We build switches and network cards, and buy in the plug-in fibre optics for their 10-gigabit ports.
We want our own 10GBASE-SR SFP+ transceiver, which technicians swap from the front aisle while the host runs.

1. Volume is 300,000 a year. Factory cost is at most 9 dollars, of which 1.50 is for housing, latch and shielding.
2. It carries 10.3125 Gb/s each way over duplex multimode fibre, 300 m on OM3. Supply is 3.3 V within 5%, under 1 W.
3. It fits an SFF-8432 cage: body 13.3 to 13.8 mm wide and 8.4 to 8.7 mm high, earthing contacts apart, and 47.5 mm from stop to rear. The cage's walls stand about 0.25 mm off the body.
4. The host's connector takes a card edge 9.2 x 1.0 mm with 20 contacts at 0.8 mm. The card's face lies 2.25 mm inside the latch face and its edge 3.2 mm inside the rear. The latch face is open over the last 10.4 mm, 11.9 mm wide.
5. The cage's spring tongue drops over a post 45 mm from the rear, within 2.65 x 2.6 x 0.65 mm high. The post must hold 90 N.
6. It takes two LC plugs to IEC 61754-20, 6.25 mm apart. Each ferrule presses with 5 N and ends 9.9 mm behind its plug's catch.
7. Outside the cage it is at most 10.5 mm long when latched, and 15 mm high in every position. Neighbours sit at 14.25 mm pitch.
8. One finger releases it without a tool, with at most 10 N, against a cage tongue that presses back with 5 N. The same grip bears a 20 N pull. It must not release while a fibre is plugged in.
9. The case reaches 70 °C; no electronics may pass 85 °C. Heat leaves through the face opposite the latch.
10. The host must still pass EN 55032 class B. Signal ground stays isolated from the shell.
11. It weighs at most 25 g and lasts 100 plug cycles.

**Design reasoning**

**What the cage, the plug and the finger ask**

Three loads size the metalwork: 90 N on the latch post, 20 N on the grip, and 5 N from each ferrule. The release must lift the cage's tongue over a post up to 0.65 mm high, so with some margin it needs about 1 mm of lift. All of that must fit above two LC ports in a nose at most 10.5 mm long. Heat and radio leakage are the other two problems.

**A trough and a cover, both cast**

The host connector's opening is 11.9 mm wide in a body of at most 13.8 mm, which leaves 0.95 mm a side. A one-piece tube would need a core drawn along 47.5 mm. Even half a degree of draft takes 0.4 mm a side out of that wall. I therefore split the shell into a trough-shaped base and a cover on the latch side, so that the cores are drawn across the short height.

Machining would hold the sizes, but at three minutes a housing it takes 15,000 machine hours a year, which the 1.50 dollars can't carry. Die-cast zinc fills thin walls well: the base's rear walls are 0.67 mm at the latch face. Nickel plating gives the seams a conducting surface. Zinc is heavy, and a solid body alone would weigh 13.5 x 8.5 x 47.5 mm x 6.7 mg/mm³ = 37 g, so the inside is cored out and the floor is 0.9 mm.

**A post that stays put**

The post could sink to release the tongue, or stay fixed while something lifts the tongue. A sinking post puts a pivot and its play into the 90 N path. I cast the post on the cover, as a triangle 2.2 mm wide that stands 0.55 mm proud. Its root is about 2.7 mm², so 90 N shears it at 33 MPa.

From there the load runs through the cover to two M1.4 screws, to a lip in front of the base's nose block and to the cover's tail, which meets the base's rails. If the lip carried it all, its two halves, each 2.55 mm wide and 0.58 mm thick, would bend at about 110 MPa: 45 N x 0.35 mm on each. Zinc yields at about twice that.

**Lifting the tongue with a pull**

A wedge under the tongue would have to move inwards while the finger pulls outwards. A rocker avoids this. A bail swings out through 90 degrees, its two cams press the front of a lever down, and the lever's tail rises.

The lever turns 14 degrees on 1.0 mm trunnions. Its pads lift 5.25 mm behind the pivot and rise 1.3 mm as drawn. Play in both pivots should leave about 1.0 mm, which puts them some 0.3 mm above the post. The lever is cast zinc. The pads are a separate acetal fork, because they slide on the steel tongue at every release; a stud staked under the tail holds it.

The lever is at its highest at about 84 degrees, just before the bail's stop, so the bail stays out as a handle. When it is shut, a small coil spring sinks the pads again.

**A bail that clicks shut**

Each arm has a spring tongue, 0.55 mm thick, that rides over a dimple on the base. The dimple bends it 0.15 mm at 5.6 mm from its root: 1.5 x 200,000 x 0.55 x 0.15 / 5.6² = 790 MPa. Soft stainless steel would take a set, so the bail is 420 stainless, hardened to 45 HRC. Axle, cams and arms are solid and differ in section. Metal injection moulding makes them in one piece at this volume.

The axle is shut in between lugs on the cover and the base below them, so it needs no pin. With a plug in place, the grip bar meets the plug at about 39 degrees. The pads are then still 0.05 mm under the post's top as drawn, and lower once play is taken up.

**Holding the optical plane**

Aligning bare lasers needs its own line, so I buy complete LC units: an 850 nm laser and a PIN receiver, each with lens barrel and flex tail. Each barrel's flange bears on a saddle wall in the base, which takes the ferrule's 5 N and puts the fibre's end 9.9 mm behind the plug's catch. The neck, 3.4 mm in diameter, lies in a 3.44 mm slot. A conductive silicone retainer fills the slots above the necks and presses them down.

**Closing the shell at 10 GHz**

A quarter wave at 10.3 GHz is 7.3 mm. The cover's side tongues lap 0.6 mm inside the base's walls, and each has six contact ribs at 6 mm, crushed 0.03 mm. Two toes wedge the cover's tail under the base's rails, so the only screws are at the nose.

Around the body runs a collar of 0.08 mm spring steel with 18 fingers. They stand 0.43 mm proud and bend 0.18 mm in the cage, at about 0.25 N each. That earths all four sides and adds only 4.5 N of side force in total.

**Board and heat**

One chip holds the laser driver and the receive amplifier, which keeps power and cost down. It sits on the board's face towards the base, since heat leaves on that side. A 2.0 mm filled silicone pad is squeezed to 1.6 mm between chip and a cast pedestal: 1.6 mm / (3 W/mK x 25 mm²) = 21 K/W, so 0.45 W lifts the chip 10 K above the shell.

The pad also presses the board against the cover's tongues, which sets the card's height. Two cheeks 9.3 mm apart centre the card. Polyimide tape round the can headers keeps them off the shell.

**Order of assembly**

1. Stick the pad on the pedestal.
2. Solder chip and optical units to the board, tape the headers, and lower it all into the base.
3. Press in the retainer.
4. Set the spring, then the lever with its staked fork.
5. Slide the bail on from the front and hold it down.
6. Hook the cover's toes under the rails, swing it down and drive both screws.
7. Spring the collar over the body into its seat, and stick on the label.

**Check against the brief**

- Cost: not costed. Castings, two screws and bought optics serve it, but quotes for all pieces must still be added up against the 9 dollars, and those for housing, latch and shielding against 1.50.
- Data rate and reach: to be tested. Power is estimated at 0.7 W, also to be tested over the whole supply range.
- Body: met, 13.5 x 8.5 mm and 47.5 mm from stop to rear.
- Card: met in outline and place; the contacts belong to the board's layout. A swap in a running host also needs them staggered, and soft-start parts; neither is in the model yet. The opening over it is 10.4 mm long and 12.16 mm wide at the latch face.
- Post: met in size and place. 90 N is to be tested; the highest worked stress is 110 MPa.
- LC ports: met in pitch and optical plane. Draft takes them from 4.79 mm at the mouth to 4.65 mm inside.
- Nose: met, 9.2 mm long, 12.5 mm high when shut and 13.4 mm over the whole swing. It is 13.7 mm wide, and the bail's tongues bulge 0.15 mm a side while they click.
- Release: about 4 N at the grip is an estimate to be tested. The lock against release with a fibre in has a small margin and must be tried with real plugs and cages.
- 20 N pull: met. Each axle stub shears at about 8 MPa, and the cover's 0.56 mm webs over the axle slots bend at about 80 MPa.
- Temperature: 80 °C at the chip's face by the sum above, to be tested. Laser and receiver aren't worked out yet. Only plastic, air and the flex carry off the receiver's 0.1 W; to stay within 15 K of the shell, that path may have at most 150 K/W. If it has more, the cans need a filled pad to the base.
- Emissions: to be tested. The two plastic necks remain as 3.4 mm holes.
- Isolation of signal ground: to be tested on each module.
- Mass: met, about 20 g.
- 100 cycles: to be tested.

One weak spot is the open stop. A finger that pushes the bail on past 90 degrees works with a lever of about 12 to 1, so 20 N there puts some 240 N on two small lands of zinc and would mark them. This stays open: the stop must become longer before release. That needs a taller nose, for which the 15 mm limit leaves 1.6 mm.

design.py (build123d, millimetres) builds the pieces and their assembly, and ends with product, the parts list, where each made piece names the folder of its shop programs. Its other words: bodies: what moves as one, the first standing still; joins: how the copies of a body hold; joints: a tree, each at 0 in the pose drawn; holds_by: the pair that keeps a setting, or hand, or load; flexible: thin and springy; stops: copies that meet at the end of a range; followers: pushed along until they touch; springs: their two ends; order: each copy with the way it comes from, and how far; show: about six seconds of the product at work; stands: false if it is held, hung or bolted down; mounted: what a wall, door or bench holds; set: formed after fitting; part_of: the larger machine; in_place: wound, tied or threaded where it sits; limbs: a latch, tab or flap that bends as part of its piece; yearly: how many are made in a year; spec: the ratings, loads, sizes and flows of such a product; turn: leaves its place by turning; tools: tool points with their payload.

FILE: design.py
"""10GBASE-SR SFP+ optical transceiver, latch side (belly) up, nose at x = 0."""
from math import asin, cos, degrees, pi, radians, sin, sqrt, tan

from build123d import *


# Outline: SFP module, SFF-8432
LENGTH, WIDTH, HEIGHT, EDGE_R = 56.7, 13.5, 8.5, 0.4
STOP = LENGTH - 47.5                    # the nose's shoulder, which meets the cage
BACK = 2.0                              # the module's top face, here underneath
BELLY = BACK + HEIGHT
NOSE_W = 13.7
NOSE_TOP, NOSE_LOW = BELLY + 2.0, BACK - 1.0
NECK_L, NECK_W, NECK_R = 3.45, 12.4, 0.35                   # the nose is narrower between the bail's arms
COVER_END, RAIL_X, RAIL_IN = LENGTH - 10.4, (45.5, LENGTH - 1.9), 6.08
CATCH_X, CATCH_L, CATCH_W, CATCH_H = LENGTH - 45, 2.1, 2.2, 0.55
DRAFT, GAP = 1, 0.1                     # GAP: the play that outlasts a casting's tolerance

# Belly of the cover
LUG_GAP, NOTCH_X, NOTCH_W = 7.3, 4.2, 5.6
BED_W, BED_X, BED_DEPTH = 5.3, (13.35, 13.9), 0.15          # where the cage's tongue lies; it ramps up over BED_X
TONGUE_X, TONGUE_W, OPENING_X = 10.1, 2.0, 10.95            # the lifter's opening, and the tongue that reaches into it

# Seam between base and cover, and the trough
SEAM, BLOCK_TOP, BLOCK_X = BELLY - 1.65, BELLY + 0.8, (3.05, 8.3)
FLOOR, DECK = BACK + 0.9, BACK + 2.1
TOE_H, TOE_LAND, TOE_RAMP = 0.7, 0.3, 12                    # the cover's toes wedge under the rails
LAP_X, LAP_PLAY = 13.6, 0.05            # the cover's tongues lap inside the walls, from here to the bulkhead
CONTACTS, CONTACT_PITCH, CONTACT_D = 6, 6.0, 0.6            # ribs on each tongue, under a quarter wave apart at 10 GHz
BITE = 0.03                             # what toes and contact ribs are crushed by
LEDGE_X, LEDGE_IN, BULKHEAD_X = 26.0, 5.3, COVER_END - 0.8

# Screws
SCREW_X, SCREW_Y, HEAD_D, SEAT_D = 5.95, 4.55, 2.2, 2.45
SCREW_D, SCREW_PITCH, SCREW_L, HEAD_H = 1.4, 0.3, 3.0, 0.5
PILOT_D, PILOT_DEPTH = 1.25, 2.55       # cored and blind, so that nothing falls into the ports
SCREW_SEAT = NOSE_TOP - HEAD_H

# Ports: duplex LC, IEC 61754-20
PORT, PORT_Y, OPTIC_Z = 4.69, 6.25 / 2, BELLY - 4.7
LC_CATCH, LC_WINDOW, LC_KEY, FERRULE = 2.4, 2.8, 2.5, 1.255
LC_WAY, LC_STEP, LC_EARS = 3.45, 1.05, 4.3                  # the latch's stepped way under the catch, and its ears
PORT_LOW = OPTIC_Z - PORT / 2
KEY_LOW = PORT_LOW - 0.7                # floor of the groove for the latch's root
FOCUS = LC_CATCH + 9.9                  # where the ferrule ends

# Laser and receiver units, and their seats
GROOVE_D, GROOVE = 3.4, (-0.2, 1.0)     # on the barrel, from the ferrule's end
SADDLE_X = (FOCUS + GROOVE[0], FOCUS + GROOVE[1] - 0.05)    # the flange bears on its front face
SADDLE_TOP, SEAT_PLAY = SEAM - 0.7, 0.04
BARREL_D, BARREL_NOSE, BARREL_END, FLANGE_X = 5.4, 4.0, 4.0, -1.1
BARREL_WAY = (3.4, 0.3)                 # width and depth of the groove in the nose block that a barrel's sleeve is lowered through
CAN_L, HEADER_D, CAN_PINS, PIN_D, PIN_CIRCLE = 2.9, 5.4, 5, 0.45, 2.54
FLEX_W, FLEX_T, TAPE_W, TAPE_T = 4.6, 0.1, 1.5, 0.05
CAN_X = FOCUS + BARREL_END
RETAINER_T, RETAINER_SQUEEZE = 1.0, (0.2, 0.1)              # squeezed so much by the cover, and by necks and walls

# Card: SFF-8071. Its edge and the opening over it have the standard's places
CARD_W, CARD_T, CARD_END, CARD_BEVEL = 9.2, 1.0, LENGTH - 3.2, 0.3
CARD_Z = BELLY - 2.25                   # the face toward the belly
PARTS_Z = CARD_Z - CARD_T
BOARD_X, BOARD_W, FLEX_LAP = (23.4, 45.2), 11.6, 1.8
PEG_X, PEG_Y, PEG_D = 29.0, 5.95, 1.2
GUIDE_W = CARD_W + 0.1                  # between the bulkhead's cheeks, which centre the card
BULKHEAD_RELIEF = (4.0, 0.2, 0.8)       # width, depth and height of the recess that keeps the shell off the soft-start parts
CHIP_X, CHIP, CHIP_H = 32.8, 5.0, 0.9
LEDGE_Z = PARTS_Z - GAP                 # the thermal pad holds the board against the cover's tongues
PAD, PAD_T, PAD_SQUEEZE = 5.0, 2.0, 0.4
PEDESTAL = PARTS_Z - CHIP_H - PAD_T + PAD_SQUEEZE

# Bail, lever and lifter
PLAY = 0.07                             # a side, in both pivots
AXLE_D, SWING = 1.3, 90
AXLE = (1.7, 0, BELLY + AXLE_D / 2 + PLAY)
ARM_T, ARM_R, GRIP_T = 0.55, 0.95, 0.7
YOKE_IN, YOKE_OUT, YOKE_R, YOKE_H = 2.6, 3.2, (0.95, 1.65), 1.15
CAM_OUT = 3.5
CAM_FLAT, CAM_TIP, CAM_R = 1.3, (1.85, 0.3), 0.3            # its nose presses the wings down 0.8, most at 84 degrees
WING_TOP = AXLE[2] - AXLE_D / 2 - 0.3   # the cams run idle until the bail has left its click
CLICK_W, CLICK_Z, CLICK_SLIT = 0.85, (1.7, 8.0), (1.0, 0.5)     # spring tongue in each arm: tip and root, and the slit there
DIMPLE_Z, DIMPLE_R, DIMPLE_H = 2.4, 0.8, 0.25               # on the neck; it bends the tongue 0.15, for 4 N at the grip
ARM_REAR, ARM_IN = NECK_L - 0.05, NOSE_W / 2 - ARM_T
TRUNNION_D = 1.0
PIVOT = (5.0, 0, BLOCK_TOP - TRUNNION_D / 2 - PLAY)
LEVER_W, CHANNEL_W, LEVER_LOW, LEVER_TOP = 4.7, 5.1, BELLY - 0.85, BELLY + 0.95
LIFTER_X, CROTCH_X, LIFTER_T, PRONG_W = (6.5, 10.5), 8.9, 0.8, 0.95
TAIL_LOW, TAIL_TOP = SEAM + 0.04, BELLY - BED_DEPTH - LIFTER_T
STUD_X, STUD_D, STUD_HEAD = 7.7, 1.1, (1.8, 0.3)
SPRING_X, SPRING_D, SPRING_WIRE, SPRING_L, SPRING_FREE = 3.4, 1.7, 0.2, 2.0, 2.4

# EMI collar
STRIP, BEND_R = 0.08, 0.4
BAND_X, SEAT_END = (13.7, 19.25), 19.4
FINGER_W, FINGER_PITCH, FINGER_TIP_R = 1.2, 1.6, 0.3
FINGER_RISE, FINGER_FALL = 9, 10        # degrees; all fingers alike, and low enough to spring back from the cage
FINGER_RUN = (2.65, 1.15)               # straight lengths before and after the crest
BELLY_FINGERS = (3.9, 5.5)
SIDE_FINGERS, BACK_FINGERS = 4, 6
RELIEF_X, RELIEF, BACK_RELIEF = 10.7, 0.3, 0.05             # groove that the fingers' tips sink into
FLAP_EDGE = [(BAND_X[0], 3.3), (14.1, 3.3), (14.6, 2.7)]
HOOK_X, HOOK_Y, HOOK_LEG, HOOK_POCKET_Y = 18.15, 2.45, 0.3, 1.5
WINDOW_X, WINDOW_Y = (16.0, 18.25), (4.6, 6.0)
BARB_X, BARB_ANGLE, BARB_LEG = (16.35, 17.95), 35, 0.85
BARB_TIP_Y = WINDOW_Y[0] + (BEND_R + STRIP) * sin(radians(BARB_ANGLE)) + BARB_LEG * cos(radians(BARB_ANGLE))

# Label
LABEL_X, LABEL_L, LABEL_W, LABEL_T, RECESS = 32.35, 23.6, 9.7, 0.1, 0.15

CUT = Mode.SUBTRACT
STANDING, HANGING = ((Align.CENTER, Align.CENTER, end) for end in (Align.MIN, Align.MAX))
SIDES = (1, -1)


def across(width, middle=0):
    return middle - width / 2, middle + width / 2


def block(xs, ys, zs, r=0, draft=0, mode=Mode.ADD, blend=0):
    """A rectangle at zs[0], drawn to zs[1] and narrowing by the draft; blend rounds the edges there."""
    with BuildSketch(Plane.XY.offset(zs[0])) as plan:
        with Locations((sum(xs) / 2, sum(ys) / 2)):
            Rectangle(abs(xs[1] - xs[0]), abs(ys[1] - ys[0]))
        if r:
            fillet(plan.vertices(), r)
    way = Axis((0, 0, 0), (0, 0, zs[1] - zs[0]))
    solid = extrude(plan.sketch, abs(zs[1] - zs[0]), dir=way.direction, taper=draft, mode=Mode.PRIVATE).solid()
    add(solid.fillet(blend, solid.faces().sort_by(way)[-1].edges()) if blend else solid, mode=mode)


def prism(points, ys, mode=Mode.ADD):
    """A side view (x, z), drawn from ys[0] to ys[1]."""
    with BuildSketch(Plane.XZ.offset(-ys[0])) as side:
        Polygon(*points, align=None)
    extrude(side.sketch, abs(ys[1] - ys[0]), dir=(0, ys[1] - ys[0], 0), mode=mode)


def bar(xs, width, zs, r, y=0, draft=0, mode=Mode.ADD):
    """A rounded section, drawn along x."""
    with BuildSketch(Plane.YZ.offset(xs[0])) as section:
        with Locations((y, sum(zs) / 2)):
            RectangleRounded(width, zs[1] - zs[0], r)
    extrude(section.sketch, xs[1] - xs[0], taper=draft, mode=mode)


def slot(centre, d, toward, ys):
    """Cuts a round-ended seat for a pin along y, open up (toward 1) or down (-1)."""
    with BuildSketch(Plane.XZ.offset(-ys[0])) as seat:
        with Locations((centre[0], centre[2] + toward * d)):
            SlotCenterToCenter(2 * d, d, rotation=90)
    extrude(seat.sketch, ys[1] - ys[0], dir=(0, 1, 0), mode=CUT)


def wall_y(z):
    """Half the trough's width at that height."""
    return RAIL_IN - (BELLY - z) * tan(radians(DRAFT))


def outside():
    """The outer form that base and cover share."""
    with BuildPart() as shell:
        block((0, NECK_L), across(NECK_W), (NOSE_LOW, NOSE_TOP))
        block((NECK_L, STOP), across(NOSE_W), (NOSE_LOW, NOSE_TOP))
        front = shell.faces().sort_by(Axis.X)[0].edges()
        fillet(front + shell.edges().filter_by(Axis.X).group_by(Axis.Z)[-1].filter_by(lambda e: e.center().X < NECK_L), NECK_R)
        chamfer(shell.edges().filter_by(Axis.X).group_by(Axis.Z)[0].filter_by(lambda e: e.center().X > NECK_L), 0.2)
        width, low, high = WIDTH - 2 * STRIP, BACK + STRIP, BELLY - STRIP       # the collar lies flush in its seat
        bar((STOP, RELIEF_X), width - 2 * RELIEF, (low + BACK_RELIEF, high - RELIEF), BEND_R)
        bar((RELIEF_X, SEAT_END), width, (low, high), BEND_R)
        bar((SEAT_END, LENGTH), WIDTH, (BACK, BELLY), EDGE_R)
    return shell.part


def ramp(x, bite=0):
    """A point of the slope under the rails, which draws the toes down."""
    return x, SEAM + TOE_H + bite + (COVER_END - x) * tan(radians(TOE_RAMP))


def seam(gap, toe):
    """Side view of the cover's share of the outer form; gap is the play at its steps, toe the top of its toes from the rear."""
    front, rear = BLOCK_X
    return [(-1, BELLY + gap), (front - gap, BELLY + gap), (front + 0.05 - gap, BLOCK_TOP), (rear - 0.15 + gap, BLOCK_TOP),
            (rear + gap, SEAM), (toe[0][0], SEAM), *toe, (RAIL_X[0] - 2 * gap, NOSE_TOP + 1), (-1, NOSE_TOP + 1)]


def port_core(y):
    """The room of one LC plug under the nose block, half a degree of draft a side, with lead-ins that press its latch down."""
    step, end, top = PORT_LOW - LC_STEP, LC_CATCH + 0.3, PORT_LOW + 0.5
    with BuildPart() as core:
        mouth = PORT + 0.1
        bar((0, BLOCK_X[1]), mouth, across(mouth, OPTIC_Z), 0.25, y, draft=0.5)
        prism([(0, step - 0.55), (1.3, step), (end, step), (end, top), (0, top)], across(LC_WAY, y))
        prism([(0, PORT_LOW - 0.5), (1.3, PORT_LOW + 0.1), (0, top)], across(LC_EARS + GAP, y))
    return core.part


def make_base():
    shell, ports = outside(), [port_core(s * PORT_Y) for s in SIDES]
    inner = lambda z: across(2 * wall_y(z))
    with BuildPart() as base:
        add(shell)
        prism(seam(0, [ramp(COVER_END + GAP), ramp(RAIL_X[0])]), across(NOSE_W + 1), CUT)
        # lead-ins at the rear
        prism([(RAIL_X[1], BELLY), (LENGTH, BELLY), (LENGTH, DECK + 0.8), (RAIL_X[1] + 0.6, BELLY - 0.6)], across(WIDTH), CUT)
        prism([(LENGTH - 0.4, BACK), (LENGTH, BACK + 0.4), (LENGTH, BACK)], across(WIDTH), CUT)
        with BuildSketch():
            with Locations([(LENGTH, s * (WIDTH / 2 + 0.15)) for s in SIDES]):
                Polygon((-0.9, 0), (0, -0.45), (0.9, 0), (0, 0.45), align=None)
        extrude(amount=BELLY, mode=CUT)
        # trough in steps: saddle wall, cradle, cans, board ledges, parts, rear deck
        block((SADDLE_X[0] - GAP, LENGTH + 1), inner(BELLY), (BELLY, SADDLE_TOP), draft=DRAFT, mode=CUT)
        block((SADDLE_X[1] - 0.05, LEDGE_X), inner(SADDLE_TOP), (SADDLE_TOP, OPTIC_Z), draft=DRAFT, mode=CUT)
        block((LEDGE_X - 1, LENGTH + 1), inner(SADDLE_TOP), (SADDLE_TOP, LEDGE_Z), draft=DRAFT, mode=CUT)
        block((CAN_X - 0.2, LEDGE_X - 0.05), inner(OPTIC_Z), (OPTIC_Z, FLOOR), draft=DRAFT, mode=CUT, blend=0.4)
        block((LEDGE_X - 2, BULKHEAD_X), across(2 * LEDGE_IN), (LEDGE_Z, FLOOR), 0.8, 2 * DRAFT, CUT, blend=0.4)
        block((BULKHEAD_X - 1, COVER_END + 1), across(GUIDE_W), (LEDGE_Z, LEDGE_Z - GAP), mode=CUT)
        width, depth, height = BULKHEAD_RELIEF
        block((BULKHEAD_X - 1, BULKHEAD_X + depth), across(width), (LEDGE_Z, LEDGE_Z - height), 0.3, DRAFT, CUT)
        block((BULKHEAD_X, COVER_END + 1), across(width), (LEDGE_Z, LEDGE_Z - 2 * GAP), mode=CUT)
        block((COVER_END, LENGTH + 1), inner(LEDGE_Z), (LEDGE_Z, DECK), draft=DRAFT, mode=CUT, blend=0.3)
        block(across(PAD + 1, CHIP_X), across(PAD + 1), (FLOOR, PEDESTAL), 0.8, 5)
        with BuildSketch(Plane.XY.offset(LEDGE_Z)):
            with Locations([(PEG_X, s * PEG_Y) for s in SIDES]):
                Circle(PEG_D / 2)
        extrude(amount=CARD_T - 0.1, taper=2)       # pegs for the board's notches
        add(ports, mode=CUT)
        for s in SIDES:
            block((COVER_END + 0.8, LENGTH - 1), (s * 0.3, s * LEDGE_IN), (DECK, FLOOR), 1.1, 3, CUT, blend=0.4)
            block((BULKHEAD_X, COVER_END), (s * GUIDE_W / 2, s * (RAIL_IN + 0.4)), (LEDGE_Z, SEAM), 0.25, DRAFT, blend=0.15)    # cheek
            # LC port: open end and way in for the barrel, key slot, window behind the catch
            y = s * PORT_Y
            with BuildSketch(Plane.YZ.offset(BLOCK_X[1])):
                with Locations((y, (PORT_LOW + SEAM) / 2)):
                    Trapezoid(PORT + 0.1, SEAM - PORT_LOW, 89.45, rotation=180)
            extrude(amount=SADDLE_X[0] - BLOCK_X[1], mode=CUT)
            block((BLOCK_X[1] - BARREL_WAY[1], STOP), across(BARREL_WAY[0], y), (BLOCK_TOP, OPTIC_Z), 0.3, DRAFT, CUT)
            block((BLOCK_X[1] - 0.5, FOCUS + FLANGE_X), across(LC_KEY, y), (PORT_LOW + 0.5, KEY_LOW), mode=CUT)
            block((-1, BLOCK_X[1] + 0.04), across(LC_KEY + 0.1, y), (NOSE_LOW, PORT_LOW + 0.1), draft=DRAFT, mode=CUT)
            block((LC_CATCH - 0.01, LC_CATCH + LC_WINDOW), across(PORT + 0.05, y), (NOSE_LOW, PORT_LOW + 0.3), draft=0.5, mode=CUT)
            # the barrel's neck lies at the bottom of a slot in the saddle wall, its body in the cradle
            seat = (y, OPTIC_Z + SEAT_PLAY / 2)
            with BuildSketch(Plane.YZ.offset(SADDLE_X[0])):
                with Locations((y, seat[1] + GROOVE_D / 2)):
                    SlotCenterToCenter(GROOVE_D, GROOVE_D + SEAT_PLAY, rotation=90)
            extrude(amount=2, mode=CUT)
            with BuildSketch(Plane.YZ.offset(SADDLE_X[1])):
                with Locations(seat):
                    Circle((BARREL_D + SEAT_PLAY) / 2)
            extrude(amount=BARREL_END, mode=CUT)
        # channel for the lever, behind the lip that stops the cams
        lip = AXLE[0] - AXLE_D / 2
        block((lip, BLOCK_X[1] + 1), across(CHANNEL_W + 0.1), (BLOCK_TOP, SEAM), draft=DRAFT, mode=CUT)
        block((lip - 0.02, NECK_L + 0.3), across(LUG_GAP), (BLOCK_TOP, SEAM), draft=DRAFT, mode=CUT)
        block((PIVOT[0] + 0.3, CROTCH_X - GAP), across(CHANNEL_W), (SEAM, SEAM - GAP / 2), mode=CUT)      # under the tail
        slot(PIVOT, TRUNNION_D + 2 * PLAY, 1, across(2 * YOKE_OUT + 0.2))
        with Locations((SPRING_X, 0, SEAM)):
            Cone(0.6, 0.5, 0.6, align=STANDING)      # spring spigot
        # dimples, each against the front edge of a tongue of the shut bail
        sunk = DIMPLE_R - DIMPLE_H
        dimple_x = ARM_REAR - CLICK_W - sqrt(DIMPLE_R ** 2 - (sunk + ARM_IN - NECK_W / 2) ** 2)
        with Locations([Location((dimple_x, s * NECK_W / 2, DIMPLE_Z), (-90 * s, 0, 0)) for s in SIDES]):
            Sphere(DIMPLE_R, degrees(asin(sunk / DIMPLE_R)), align=STANDING)
        with BuildSketch(Plane.XY.offset(BLOCK_TOP)):
            with Locations([(SCREW_X, s * SCREW_Y) for s in SIDES]):
                Circle(PILOT_D / 2)
        extrude(amount=-PILOT_DEPTH, mode=CUT)
    return base.part

def make_cover():
    shell = outside()
    sunk, top = BELLY - BED_DEPTH, BELLY + CATCH_H
    land = [ramp(COVER_END, BITE), ramp(COVER_END - TOE_LAND, BITE)]
    with BuildPart() as cover:
        add(shell)
        prism(seam(GAP, land + [(RAIL_X[0] - 1.5 * GAP, land[1][1])]), across(NOSE_W + 1), Mode.INTERSECT)
        block((BULKHEAD_X - 1, COVER_END), across(2 * RAIL_IN - 0.3), (SEAM, BELLY))
        prism([(COVER_END - 0.3, BELLY), (COVER_END, BELLY), (COVER_END, BELLY - 0.3)], across(WIDTH), CUT)
        # inside: hollow, rear bulkhead, tongues that lap the seam and set the card's height, contact ribs
        block((SEAT_END + 0.8, BULKHEAD_X), across(2 * LEDGE_IN - 0.1), (SEAM, BELLY - 0.9), 0.8, 3, CUT, blend=0.4)
        block((BULKHEAD_X, COVER_END), across(GUIDE_W - 2 * GAP), (SEAM, CARD_Z + 0.1))
        for s in SIDES:
            block((LAP_X, BOARD_X[1]), (s * (LEDGE_IN - 0.05), s * (wall_y(SEAM) - LAP_PLAY)), (SEAM, CARD_Z), draft=DRAFT)
        with BuildSketch(Plane.XY.offset(SEAM)):
            with Locations(((LAP_X + BOARD_X[1]) / 2, 0)):
                with GridLocations(CONTACT_PITCH, 2 * (wall_y(SEAM) + BITE) - CONTACT_D, CONTACTS, 2):
                    Circle(CONTACT_D / 2)
        extrude(amount=CARD_Z - SEAM, taper=4)
        # nose plate: lugs, lever channel, the axle's slot with its lead-in, screw seats
        block((-1, NECK_L + GAP), across(LUG_GAP), (BELLY, NOSE_TOP), 0.25, mode=CUT)
        block((0, NOTCH_X), across(NOTCH_W), (BELLY, NOSE_TOP), 0.25, mode=CUT)
        rim = cover.faces().sort_by(Axis.Z)[-1].edges()
        fillet(rim.filter_by(lambda e: e.center().X > NECK_L - GAP or abs(e.center().Y) < LUG_GAP / 2 + GAP), 0.2)
        block((NECK_L, TONGUE_X), across(CHANNEL_W + 0.1), (SEAM, NOSE_TOP - 0.65), draft=DRAFT, mode=CUT)
        slot(AXLE, AXLE_D + 2 * PLAY, -1, across(NOSE_W))
        prism([(AXLE[0] - 0.95, BELLY), (AXLE[0] + 0.95, BELLY), (AXLE[0], BELLY + 1.25)], across(NOSE_W), CUT)
        with Locations([(SCREW_X, s * SCREW_Y, NOSE_TOP) for s in SIDES]):
            CounterBoreHole(SCREW_D / 2 + 0.1, SEAT_D / 2, NOSE_TOP - SCREW_SEAT)
        # island between the collar's flaps
        edge = [(STOP, BED_W / 2 + 0.35), (BED_X[1], BED_W / 2 + 0.35), (BED_X[1] + 0.5, HOOK_Y), (SEAT_END, HOOK_Y)]
        with BuildSketch(Plane.XY.offset(BELLY)):
            Polygon(*[(x, -y) for x, y in edge], *edge[::-1], align=None)
        extrude(amount=-STRIP - RELIEF)
        # bed of the cage's tongue, and the lifter's opening
        prism([(STOP, sunk), (BED_X[0], sunk), (BED_X[1], BELLY), (STOP, BELLY)], across(BED_W), CUT)
        block((STOP, TONGUE_X), across(BED_W), (SEAM, BELLY), mode=CUT)
        for s in SIDES:
            half = (s * TONGUE_W / 2, s * BED_W / 2)
            block((STOP, OPENING_X), half, (SEAM, BELLY), mode=CUT)
            prism([(BED_X[0] - 0.5, sunk), (BED_X[0] - 0.5, sunk - 0.25), (BED_X[0], sunk)], half, CUT)
            # pockets: the collar's hook wraps a round shoulder, its barb stands against the outer wall
            pocket = (HOOK_X - 0.15, SEAT_END)
            block(pocket, (s * HOOK_POCKET_Y, s * HOOK_Y), (BELLY, BELLY - 0.85), 0.15, mode=CUT)
            bar(pocket, 3 * BEND_R, (SEAM + GAP, BELLY - STRIP), BEND_R, s * (HOOK_Y + BEND_R / 2))
            block((BARB_X[0] - 0.1, BARB_X[1] + 0.1), (s * WINDOW_Y[0], s * BARB_TIP_Y), (BELLY, BELLY - 0.8), 0.1, mode=CUT)
        # catch: SFF-8432 latch post
        with BuildSketch(Plane.XY.offset(sunk)) as post:
            Polygon((CATCH_X, -CATCH_W / 2 - 0.15), (CATCH_X + CATCH_L + 0.15, 0), (CATCH_X, CATCH_W / 2 + 0.15), align=None)
            fillet(post.vertices(), 0.2)
        extrude(amount=top - sunk)
        prism([(CATCH_X + 0.45, top), (CATCH_X + CATCH_L, BELLY + 0.05), (CATCH_X + CATCH_L, top)], across(CATCH_W), CUT)
        block(across(LABEL_L + 0.9, LABEL_X), across(LABEL_W + 0.9), (BELLY, BELLY - RECESS), 0.8, 20, CUT)
    return cover.part


def make_bail():
    """About its axle. The arms hang down the nose's sides to the grip bar."""
    r, low, rear = AXLE_D / 2, -AXLE[2], ARM_REAR - AXLE[0]
    edge, (tip, root) = rear - CLICK_W, (z + low for z in CLICK_Z)
    with BuildPart() as bail:
        with BuildSketch(Plane.XZ):
            Circle(ARM_R)
            Polygon((-ARM_R, 0), (-ARM_R, low), (rear, low), (rear, -2.5), (ARM_R * cos(radians(15)), ARM_R * sin(radians(15))), align=None)
        extrude(amount=NOSE_W / 2, both=True)
        fillet(bail.edges().filter_by(Axis.X).group_by(Axis.Z)[0], 0.7)
        fillet(bail.faces().sort_by(Axis.X)[0].edges() + bail.edges().filter_by(GeomType.CIRCLE).filter_by(lambda e: e.center().Z > 0), 0.2)
        bar((-2, 2), 2 * ARM_IN, (low + GRIP_T, 2), 0.1, mode=CUT)
        # a slit frees a spring tongue in each arm; the neck's dimple clicks into it
        foot = tip - CLICK_SLIT[1]
        with BuildSketch(Plane.XZ) as slit:
            Polygon((edge, root), (edge - CLICK_SLIT[1], root), (edge - CLICK_SLIT[0], DIMPLE_Z + low), (edge - CLICK_SLIT[0], foot),
                    (rear + 1, foot), (rear + 1, tip), (edge, tip), align=None)
            fillet(slit.vertices(), 0.2)
        extrude(amount=NOSE_W / 2, both=True, mode=CUT)
        # yoke and axle; each cheek ends in a wider cam, whose flat underside is the stop
        with BuildSketch(Plane.XZ) as cam:
            Polygon((-YOKE_R[1], -r), (CAM_FLAT, -r), CAM_TIP, (0.3, YOKE_H), (-YOKE_R[1], YOKE_H), align=None)
            fillet(cam.vertices().sort_by(Axis.X)[-2:], CAM_R)
        extrude(amount=CAM_OUT, both=True)
        for s in SIDES:
            block((-2, 0), (s * YOKE_OUT, s * CAM_OUT), (-2, 2), mode=CUT)
        with BuildSketch(Plane.XZ):
            Circle(r)
        extrude(amount=ARM_IN, both=True)
        fillet(bail.edges().filter_by(Axis.Z).group_by(Axis.X)[0], 0.3)
        block((-YOKE_R[0], 2), across(2 * YOKE_IN), (-2, 2), mode=CUT)
    return bail.part


def make_lever():
    """A rocker on two trunnions: the cams press the wings down, the tail raises the lifter."""
    front = AXLE[0] - 0.5
    with BuildPart() as lever:
        with BuildSketch(Plane.XZ):
            with BuildLine():
                back = Polyline((front, LEVER_TOP - 0.2), (front, LEVER_LOW), (5.2, LEVER_LOW), (5.6, TAIL_LOW), (CROTCH_X, TAIL_LOW),
                                (CROTCH_X, TAIL_TOP), (LIFTER_X[0] - 0.05, TAIL_TOP), (LIFTER_X[0] - 0.1, BELLY - 0.2),
                                (5.8, LEVER_TOP), (front + 1.25, LEVER_TOP))
                TangentArc(back @ 0, back @ 1, tangent=(0, 1))      # round nose
            make_face()
        extrude(amount=LEVER_W / 2, both=True)
        block((front, NECK_L - 0.2), across(2 * CAM_OUT - GAP), (LEVER_LOW, WING_TOP), 0.2)     # wings
        prism([(front, LEVER_LOW), (front + 1, LEVER_LOW), (front, LEVER_LOW + 0.25)], across(LUG_GAP), CUT)      # clears the channel's floor
        for s in SIDES:     # the tail carries the lifter's prongs
            block((CROTCH_X, LIFTER_X[1] - 0.3), (s * LEVER_W / 2, s * (LEVER_W / 2 - PRONG_W + GAP)), (TAIL_LOW, TAIL_TOP))
        with BuildSketch(Plane.XZ):
            with Locations((PIVOT[0], PIVOT[2])):
                Circle(TRUNNION_D / 2)
        extrude(amount=YOKE_OUT, both=True)
        with BuildSketch(Plane.XY.offset(LEVER_LOW)):
            with Locations((SPRING_X, 0)):
                Circle(SPRING_D / 2 + 0.55)
        extrude(amount=SEAM + SPRING_L - LEVER_LOW, taper=8, mode=CUT)      # spring pocket
        # key between the lifter's prongs, whose foot rests on the base
        block((CROTCH_X - 0.5, CROTCH_X + 0.65), across(1.0), (TAIL_LOW, TAIL_TOP), 0.25)
        block((CROTCH_X + 0.05, CROTCH_X + 0.65), across(1.0), (SEAM, TAIL_TOP + 0.6), 0.25)
        with Locations(Location((STUD_X, 0, TAIL_LOW), (180, 0, 0))):
            CounterSinkHole((STUD_D + GAP) / 2, STUD_HEAD[0] / 2, LIFTER_T, 90)     # for the lifter's stud
    return lever.part


def make_lifter(staked=True):
    """About its stud. The two pads lift the cage's tongue off the catch."""
    rear, (head_d, head_h) = LIFTER_X[1] - STUD_X, STUD_HEAD
    shank, radii = TAIL_TOP - TAIL_LOW - head_h, (head_d / 2, head_d / 2 - head_h)
    with BuildPart() as lifter:
        block((LIFTER_X[0] - STUD_X, rear), across(LEVER_W + 0.1), (0, LIFTER_T), 0.15)
        block((CROTCH_X - STUD_X, rear + 1), across(LEVER_W + 0.1 - 2 * PRONG_W), (0, LIFTER_T), 0.25, mode=CUT)
        prism([(rear - 0.25, LIFTER_T), (rear, LIFTER_T - 0.1), (rear, LIFTER_T)], across(CHANNEL_W), CUT)
        # stud, heat-staked into the countersink under the lever's tail
        Cylinder(STUD_D / 2, shank, align=HANGING)
        with Locations((0, 0, -shank)):
            head = Cone(*radii, head_h, align=HANGING, mode=Mode.ADD if staked else Mode.PRIVATE)
            if not staked:
                Cylinder(STUD_D / 2, head.volume / (pi * STUD_D ** 2 / 4), align=HANGING)
    return lifter.part


def make_spring():
    with BuildPart() as spring:
        with BuildSketch():
            Circle(SPRING_D / 2)
            Circle(SPRING_D / 2 - SPRING_WIRE, mode=CUT)
        extrude(amount=SPRING_L)
    return spring.part


def bent_strip(legs, width):
    """Strip that leaves the origin along +x, in the x-z plane. legs: (degrees of bend toward +z, straight length)."""
    end, heading = Vector(0, 0), Vector(1, 0)
    with BuildLine() as path:
        for angle, straight in legs:
            arc = JernArc(end, heading, BEND_R + STRIP / 2, angle)
            heading = arc % 1
            end = Line(arc @ 1, arc @ 1 + heading * straight) @ 1
    with BuildPart() as strip:
        with BuildSketch(Plane.YZ):
            Rectangle(width, STRIP)
        sweep(path=Plane.XZ * path.wire())
    return strip.part


def finger_rows():
    """Places of the fingers across the back and across each side, from their middles."""
    return [[(k - (n - 1) / 2) * FINGER_PITCH for k in range(n)] for n in (BACK_FINGERS, SIDE_FINGERS)]


def make_collar():
    finger = bent_strip([(FINGER_RISE, FINGER_RUN[0]), (-FINGER_RISE - FINGER_FALL, FINGER_RUN[1])], FINGER_W)
    finger = fillet(finger.edges().filter_by(lambda e: abs(e.length - STRIP) < 1e-4).sort_by(Axis.X)[-2:], FINGER_TIP_R)
    hook = bent_strip([(-90, HOOK_LEG)], BAND_X[1] - HOOK_X)
    barb = bent_strip([(-BARB_ANGLE, BARB_LEG)], BARB_X[1] - BARB_X[0])
    top, side, root = BELLY - STRIP / 2, (WIDTH - STRIP) / 2, BAND_X[0]
    back_row, side_row = finger_rows()
    roots = [((root, y, BACK + STRIP / 2), (0, 0, -1)) for y in back_row]
    for s in SIDES:
        roots += [((root, s * side, (BACK + BELLY) / 2 + z), (0, s, 0)) for z in side_row]
        roots += [((root, s * y, top), (0, 0, 1)) for y in BELLY_FINGERS]
    with BuildPart() as collar:
        bar(BAND_X, WIDTH, (BACK, BELLY), BEND_R + STRIP)
        bar(BAND_X, WIDTH - 2 * STRIP, (BACK + STRIP, BELLY - STRIP), BEND_R, mode=CUT)
        edge = FLAP_EDGE + [(HOOK_X, FLAP_EDGE[-1][1]), (HOOK_X, HOOK_Y), (BAND_X[1], HOOK_Y)]
        with BuildSketch(Plane.XY.offset(BELLY)):
            Polygon(*[(x, -y) for x, y in edge], *edge[::-1], align=None)
        extrude(amount=-1, mode=CUT)
        for s in SIDES:
            block(WINDOW_X, [s * y for y in WINDOW_Y], (BELLY, BELLY - 1), 0.15, mode=CUT)
            add(Plane((sum(BARB_X) / 2, s * WINDOW_Y[0], top), (0, s, 0), (0, 0, 1)) * barb)
            add(Plane(((HOOK_X + BAND_X[1]) / 2, s * HOOK_Y, top), (0, -s, 0), (0, 0, 1)) * hook)
        add([Plane(at, (-1, 0, 0), out) * finger for at, out in roots])
    return collar.part


def make_barrel():
    # along x from the ferrule's end: LC sleeve, flange, groove and lens
    bore, r = FERRULE / 2, BARREL_D / 2
    with BuildPart() as barrel:
        with BuildSketch():
            with BuildLine():
                Polyline((2.2, 0), (0, 0), (0, bore), (0.3 - BARREL_NOSE, bore), (-BARREL_NOSE, bore + 0.2), (-BARREL_NOSE, 1.45),
                         (FLANGE_X, 1.45), (FLANGE_X, 2.25), (GROOVE[0], 2.25), (GROOVE[0], GROOVE_D / 2), (GROOVE[1], GROOVE_D / 2),
                         (GROOVE[1], r), (BARREL_END, r), (BARREL_END, 1.55), (1.9, 1.45), (1.9, 0.7))
                TangentArc((2.2, 0), (1.9, 0.7), tangent=(0, 1))
            make_face()
        revolve(axis=Axis.X)
    return barrel.part


def make_can():
    # TO-46 can, along x from its flat window
    with BuildPart(Plane.YZ) as can:
        Cylinder(4.7 / 2, CAN_L, align=STANDING)
        with Locations((0, 0, CAN_L - 0.5)):
            Cylinder(HEADER_D / 2, 0.5, align=STANDING)
            with PolarLocations(PIN_CIRCLE / 2, CAN_PINS):
                Cylinder(PIN_D / 2, 1.1, align=STANDING)
    return can.part


def make_flex():
    # from the middle of the can's header, by a loop of slack, to the board
    x, land, loop = FLEX_T / 2, PARTS_Z - OPTIC_Z - FLEX_T / 2, FLOOR + 0.3 - OPTIC_Z
    board = BOARD_X[0] - CAN_X - CAN_L
    with BuildPart() as flex:
        with BuildLine(Plane.XZ) as path:
            FilletPolyline((x, 2), (x, loop), (1.4, loop), (board - 0.8, land), (board + FLEX_LAP, land), radius=0.6)
        with BuildSketch(Plane.XY.offset(2)):
            with Locations((x, 0)):
                Rectangle(FLEX_T, FLEX_W)
        sweep(path=path.line)
        with BuildSketch(Plane.YZ):
            with PolarLocations(PIN_CIRCLE / 2, CAN_PINS):
                Circle(PIN_D / 2 + 0.02)
        extrude(amount=FLEX_T, mode=CUT)
    return flex.part


def make_tape():
    # one turn round the can's header, along x from its rear face
    with BuildPart() as tape:
        with BuildSketch(Plane.YZ):
            Circle(HEADER_D / 2 + TAPE_T)
            Circle(HEADER_D / 2, mode=CUT)
        extrude(amount=-TAPE_W)
    return tape.part


def make_retainer():
    # free shape: a gasket between saddle wall and cover, with two teeth that fill the slots and press the barrels down
    top, side = RETAINER_SQUEEZE
    low = (Align.CENTER, Align.MIN)
    with BuildPart() as retainer:
        with BuildSketch(Plane.YZ) as comb:
            with Locations((0, SADDLE_TOP - OPTIC_Z)):
                Rectangle(2 * (wall_y(SEAM) + side), SEAM + top - SADDLE_TOP, align=low)
            fillet(comb.vertices().group_by(Axis.Y)[-1], 0.4)
            with Locations([(s * PORT_Y, GROOVE_D / 4) for s in SIDES]):
                Rectangle(GROOVE_D + 2 * side, GROOVE_D / 2, align=low)
            with Locations([(s * PORT_Y, -side) for s in SIDES]):
                Circle(GROOVE_D / 2, mode=CUT)
        extrude(amount=RETAINER_T / 2, both=True)
    return retainer.part


def board_outline():
    with BuildSketch() as outline:
        half = [(BOARD_X[0], BOARD_W / 2), (BOARD_X[1], BOARD_W / 2), (BOARD_X[1], CARD_W / 2), (CARD_END, CARD_W / 2)]
        Polygon(*[(x, -y) for x, y in half], *half[::-1], align=None)
        fillet(outline.vertices(), 0.5)
        with Locations([(PEG_X, s * PEG_Y) for s in SIDES]):
            Circle(PEG_D / 2 + GAP, mode=CUT)
    return outline.sketch


def make_board():
    """Bare board; the parts go on its top, which faces the base's floor."""
    outline = board_outline()
    with BuildPart() as board:
        extrude(outline, CARD_T, dir=(0, 0, 1))
        for z, s in ((0, 1), (CARD_T, -1)):
            prism([(CARD_END - CARD_BEVEL, z), (CARD_END, z), (CARD_END, z + s * CARD_BEVEL)], across(CARD_W), CUT)
    return board.part


def make_chip():
    with BuildPart() as chip:
        block(across(CHIP), across(CHIP), (0, CHIP_H))
    return chip.part


def make_pad():
    with BuildPart() as pad:
        block(across(PAD), across(PAD), (0, PAD_T), 0.5)
    return pad.part


def make_label():
    with BuildPart() as label:
        block(across(LABEL_L), across(LABEL_W), (0, LABEL_T), 0.5)
    return label.part


def make_screw():
    """M1.4 flat-topped thread-forming screw for precision instruments, cross recess 0."""
    with BuildPart() as screw:
        Cylinder(HEAD_D / 2, HEAD_H, align=STANDING)
        fillet(screw.edges().sort_by(Axis.Z)[-1], 0.15)
        Cylinder(SCREW_D / 2, SCREW_L, align=HANGING)
        wing = [(-0.75, HEAD_H), (-0.25, -0.2), (0.25, -0.2), (0.75, HEAD_H)]
        with BuildSketch(Plane.XZ, Plane.YZ):
            Polygon(*wing, align=None)
        extrude(amount=0.17, both=True, mode=CUT)
        with BuildSketch(Plane.XY.offset(HEAD_H)):
            RegularPolygon(0.55, 4)
        extrude(amount=-0.6, taper=25, mode=CUT)
    return screw.part


if __name__ == "__main__":
    barrel, can, flex, tape, screw = make_barrel(), make_can(), make_flex(), make_tape(), make_screw()
    assembly = Compound(children=[
        Location() * make_base(),  # Base-1
        Location() * make_cover(),  # Cover-1
        Location(AXLE) * make_bail(),  # Bail-1
        Location() * make_lever(),  # Latch lever-1
        Location((STUD_X, 0, TAIL_TOP)) * make_lifter(),  # Latch lifter-1
        Location((SPRING_X, 0, SEAM)) * make_spring(),  # Latch spring-1
        Location() * make_collar(),  # EMI collar-1
        Location((0, 0, CARD_Z), (180, 0, 0)) * make_board(),  # Circuit board-1
        Location((CHIP_X, 0, PARTS_Z - CHIP_H)) * make_chip(),  # Transceiver chip-1
        Location((CHIP_X, 0, PEDESTAL)) * make_pad(),  # Thermal pad-1
        Location((FOCUS, PORT_Y, OPTIC_Z)) * barrel,  # Receiver barrel-1
        Location((FOCUS, -PORT_Y, OPTIC_Z)) * barrel,  # Laser barrel-1
        Location((CAN_X, PORT_Y, OPTIC_Z)) * can,  # Receiver can-1
        Location((CAN_X, -PORT_Y, OPTIC_Z)) * can,  # Laser can-1
        Location((CAN_X + CAN_L, PORT_Y, OPTIC_Z)) * flex,  # Receiver flex-1
        Location((CAN_X + CAN_L, -PORT_Y, OPTIC_Z)) * flex,  # Laser flex-1
        *[Location((CAN_X + CAN_L, s * PORT_Y, OPTIC_Z)) * tape for s in SIDES],  # Header tape
        Location((sum(SADDLE_X) / 2, 0, OPTIC_Z)) * make_retainer(),  # Optics retainer-1
        Location((LABEL_X, 0, BELLY - RECESS)) * make_label(),  # Label-1
        *[Location((SCREW_X, s * SCREW_Y, SCREW_SEAT)) * screw for s in SIDES],  # Screw
    ])

LASER = "LC TOSA, 10G 850 nm VCSEL 0.02 W in TO-46 with monitor diode, lens barrel and flex tail"
RECEIVER = "LC ROSA, 10G PIN photodiode and amplifier 3.3 V 0.1 W in TO-46 with lens barrel and flex tail"
UP, DOWN, FRONT = [0, 0, 1], [0, 0, -1], [-1, 0, 0]
CLICKS = (("far click", 1), ("near click", -1))
product = {
    "name": "10GBASE-SR SFP+ optical transceiver",
    "yearly": 300000,

    "pieces": {
        "Base": {"folder": "base", "material": "zinc", "finish": "nickel"},
        "Cover": {"folder": "cover", "material": "zinc", "finish": "nickel"},
        "Bail": {"folder": "bail", "material": "stainless steel 420", "finish": "stainless steel"},
        "Latch lever": {"folder": "lever", "material": "zinc", "finish": "nickel"},
        "Latch lifter": {"folder": "lifter", "material": "acetal (POM)", "finish": "#b5484a plastic", "set": True},
        "Latch spring": {"folder": "spring", "material": "stainless spring steel 301", "finish": "stainless steel"},
        "EMI collar": {"folder": "collar", "material": "stainless spring steel 301", "finish": "stainless steel", "flexible": True},
        "Circuit board": {"folder": "board", "material": "FR4", "finish": "#0b6b45 plastic"},      # its ground stays apart from the shell, as SFF-8431 asks
        "Thermal pad": {"folder": "pad", "material": "silicone", "finish": "#8fa3b8 plastic"},      # ceramic-filled, 3 W/mK, one face self-adhesive
        "Optics retainer": {"folder": "retainer", "material": "silicone", "finish": "#4a4d50 plastic"},      # conductive nickel-graphite grade, 65 Shore A
        "Label": {"folder": "label", "material": "PET", "finish": "#eef1f6 plastic"},
        "Transceiver chip": {"bought": "10G laser driver and limiting amplifier QFN-32 5 x 5, 3.3 V 0.45 W", "finish": "black plastic", "grams": 0.07},
        **{f"{name} {part}": {"bought": unit, **look} for name, unit in (("Laser", LASER), ("Receiver", RECEIVER)) for part, look in (
            ("barrel", {"finish": "#d98e1f plastic", "material": "polyetherimide", "grams": 0.12}),
            ("can", {"finish": "gold", "material": "steel", "grams": 0.3}),
            ("flex", {"finish": "#b8651b plastic", "material": "polyimide", "grams": 0.01, "flexible": True}))},
        "Header tape": {"bought": "self-adhesive polyimide insulating tape 1.5 x 0.05", "finish": "#c98a1b plastic", "material": "polyimide", "grams": 0.002,
                        "flexible": True},
        "Screw": {"bought": "cross-recess thread-forming precision screw M1.4 x 3", "finish": "nickel", "material": "steel", "grams": 0.05,
                  "threads": [{"male": True, "d": SCREW_D, "pitch": -SCREW_PITCH, "from": [0, 0, 0], "to": [0, 0, -SCREW_L]}]},
    },
    "bodies": {"module": ["Base-1"], "bail": ["Bail-1"], "lever": ["Latch lever-1", "Latch lifter-1"]},
    "joins": [
        ["Latch lever-1", "Latch lifter-1", "stake"], ["EMI collar-1", "Cover-1", "snap"],
        ["Receiver flex-1", "Circuit board-1", "solder"], ["Laser flex-1", "Circuit board-1", "solder"],
        ["Transceiver chip-1", "Circuit board-1", "solder"], ["Label-1", "Cover-1", "glue"],
        ["Thermal pad-1", "Base-1", "glue"], ["Header tape-1", "Receiver can-1", "glue"], ["Header tape-2", "Laser can-1", "glue"],
    ],
    "joints": [
        {"name": "bail", "type": "hinge", "on": "module", "moves": "bail", "at": AXLE, "axis": [0, 1, 0], "range": [0, SWING],
         "holds_by": ["Bail-1", "Base-1"]},
        {"name": "latch", "type": "hinge", "on": "module", "moves": "lever", "at": PIVOT, "axis": [0, -1, 0], "range": [0, 15]},
    ],
    "limbs": [{"name": name, "of": "Bail-1", "at": [ARM_REAR - CLICK_W / 2, s * (ARM_IN + ARM_T / 2), CLICK_Z[1]], "axis": [s, 0, 0], "range": [0, 2],
               "box": [[ARM_REAR - AXLE[0] - CLICK_W - GAP, s * (ARM_IN + ARM_T / 2) - ARM_T, CLICK_Z[0] - AXLE[2] - GAP],
                       [ARM_REAR - AXLE[0] + GAP, s * (ARM_IN + ARM_T / 2) + ARM_T, CLICK_Z[1] - AXLE[2]]]} for name, s in CLICKS],
    "stops": [{"joint": "bail", "at": 0, "between": ["Bail-1", "Base-1"]}, {"joint": "bail", "at": SWING, "between": ["Bail-1", "Base-1"]},
              {"joint": "latch", "at": 0, "between": ["Latch lever-1", "Base-1"]}],
    "followers": [{"joint": "latch", "between": ["Latch lever-1", "Bail-1"], "toward": -1},
                  *[{"joint": name, "between": ["Bail-1", "Base-1"], "toward": -1} for name, _ in CLICKS]],
    "springs": [{"copy": "Latch spring-1", "from": ["module", [SPRING_X, 0, SEAM]], "to": ["lever", [SPRING_X, 0, SEAM + SPRING_L]]}],
    "order": [
        {"put": ["Base-1"]},
        {"put": ["Thermal pad-1"], "from": UP, "travel": 10},
        {"group": "engine", "steps": [
            {"put": ["Circuit board-1"]},
            {"put": ["Transceiver chip-1"], "from": DOWN, "travel": 5},
            {"put": ["Receiver barrel-1", "Receiver can-1", "Receiver flex-1"], "from": FRONT, "travel": 6},
            {"put": ["Laser barrel-1", "Laser can-1", "Laser flex-1"], "from": FRONT, "travel": 6},
            {"put": ["Header tape-1", "Header tape-2"], "in_place": "wound"}]},
        {"put": ["@engine"], "from": UP, "travel": 12},
        {"put": ["Optics retainer-1"], "from": UP, "travel": 8},
        {"put": ["Latch spring-1"], "from": UP, "travel": 5},
        {"group": "latch", "steps": [{"put": ["Latch lever-1"]}, {"put": ["Latch lifter-1"], "from": UP, "travel": 4}]},
        {"put": ["@latch"], "from": UP, "travel": 6},
        {"put": ["Bail-1"], "from": FRONT, "travel": 6},        # it clicks shut; a finger of the fixture holds it down on the lever until the cover is on
        {"put": ["Cover-1"], "turn": {"at": [COVER_END - TOE_LAND / 2, 0, SEAM + TOE_H], "axis": [0, 1, 0], "angle": 5}, "path": [[-1.2, 0, 0], [0, 0, 8]]},
        {"put": ["Screw-1", "Screw-2"], "from": UP, "travel": 6},
        {"put": ["EMI collar-1"], "in_place": "opened"},      # the band is sprung open, brought on from the back and let go over its seat
        {"put": ["Label-1"], "from": UP, "travel": 4},
    ],
    "show": [{"move": {"bail": SWING}, "seconds": 2}, {"move": {"bail": 0}, "seconds": 1.5},
             {"move": {"bail": SWING}, "seconds": 1.5}, {"move": {"bail": 0}, "seconds": 1}],
    "stands": False, "mounted": ["Base-1"], "part_of": "network switch",
    "spec": {
        "size": [LENGTH, None, None], "grams": 20, "volts": 3.3, "watts": 0.7,
        "mates": [["Base-1", "SFP module"], ["Base-1", "LC adapter"]],
        "swap": {"pull": FRONT, "grip": "Bail-1", "release": "bail", "tools": False},
        "work": [{"drive": "bail", "by": "finger", "out": "latch", "travel": 14, "newtons": 28}],      # N mm: the cage's tongue, 5 N on the pads
        "loads": [{"on": "Cover-1", "newtons": 90, "way": [1, 0, 0], "at": [CATCH_X, 0, BELLY + CATCH_H / 2]}, {"joint": "bail", "newtons": 20}],
    },
}
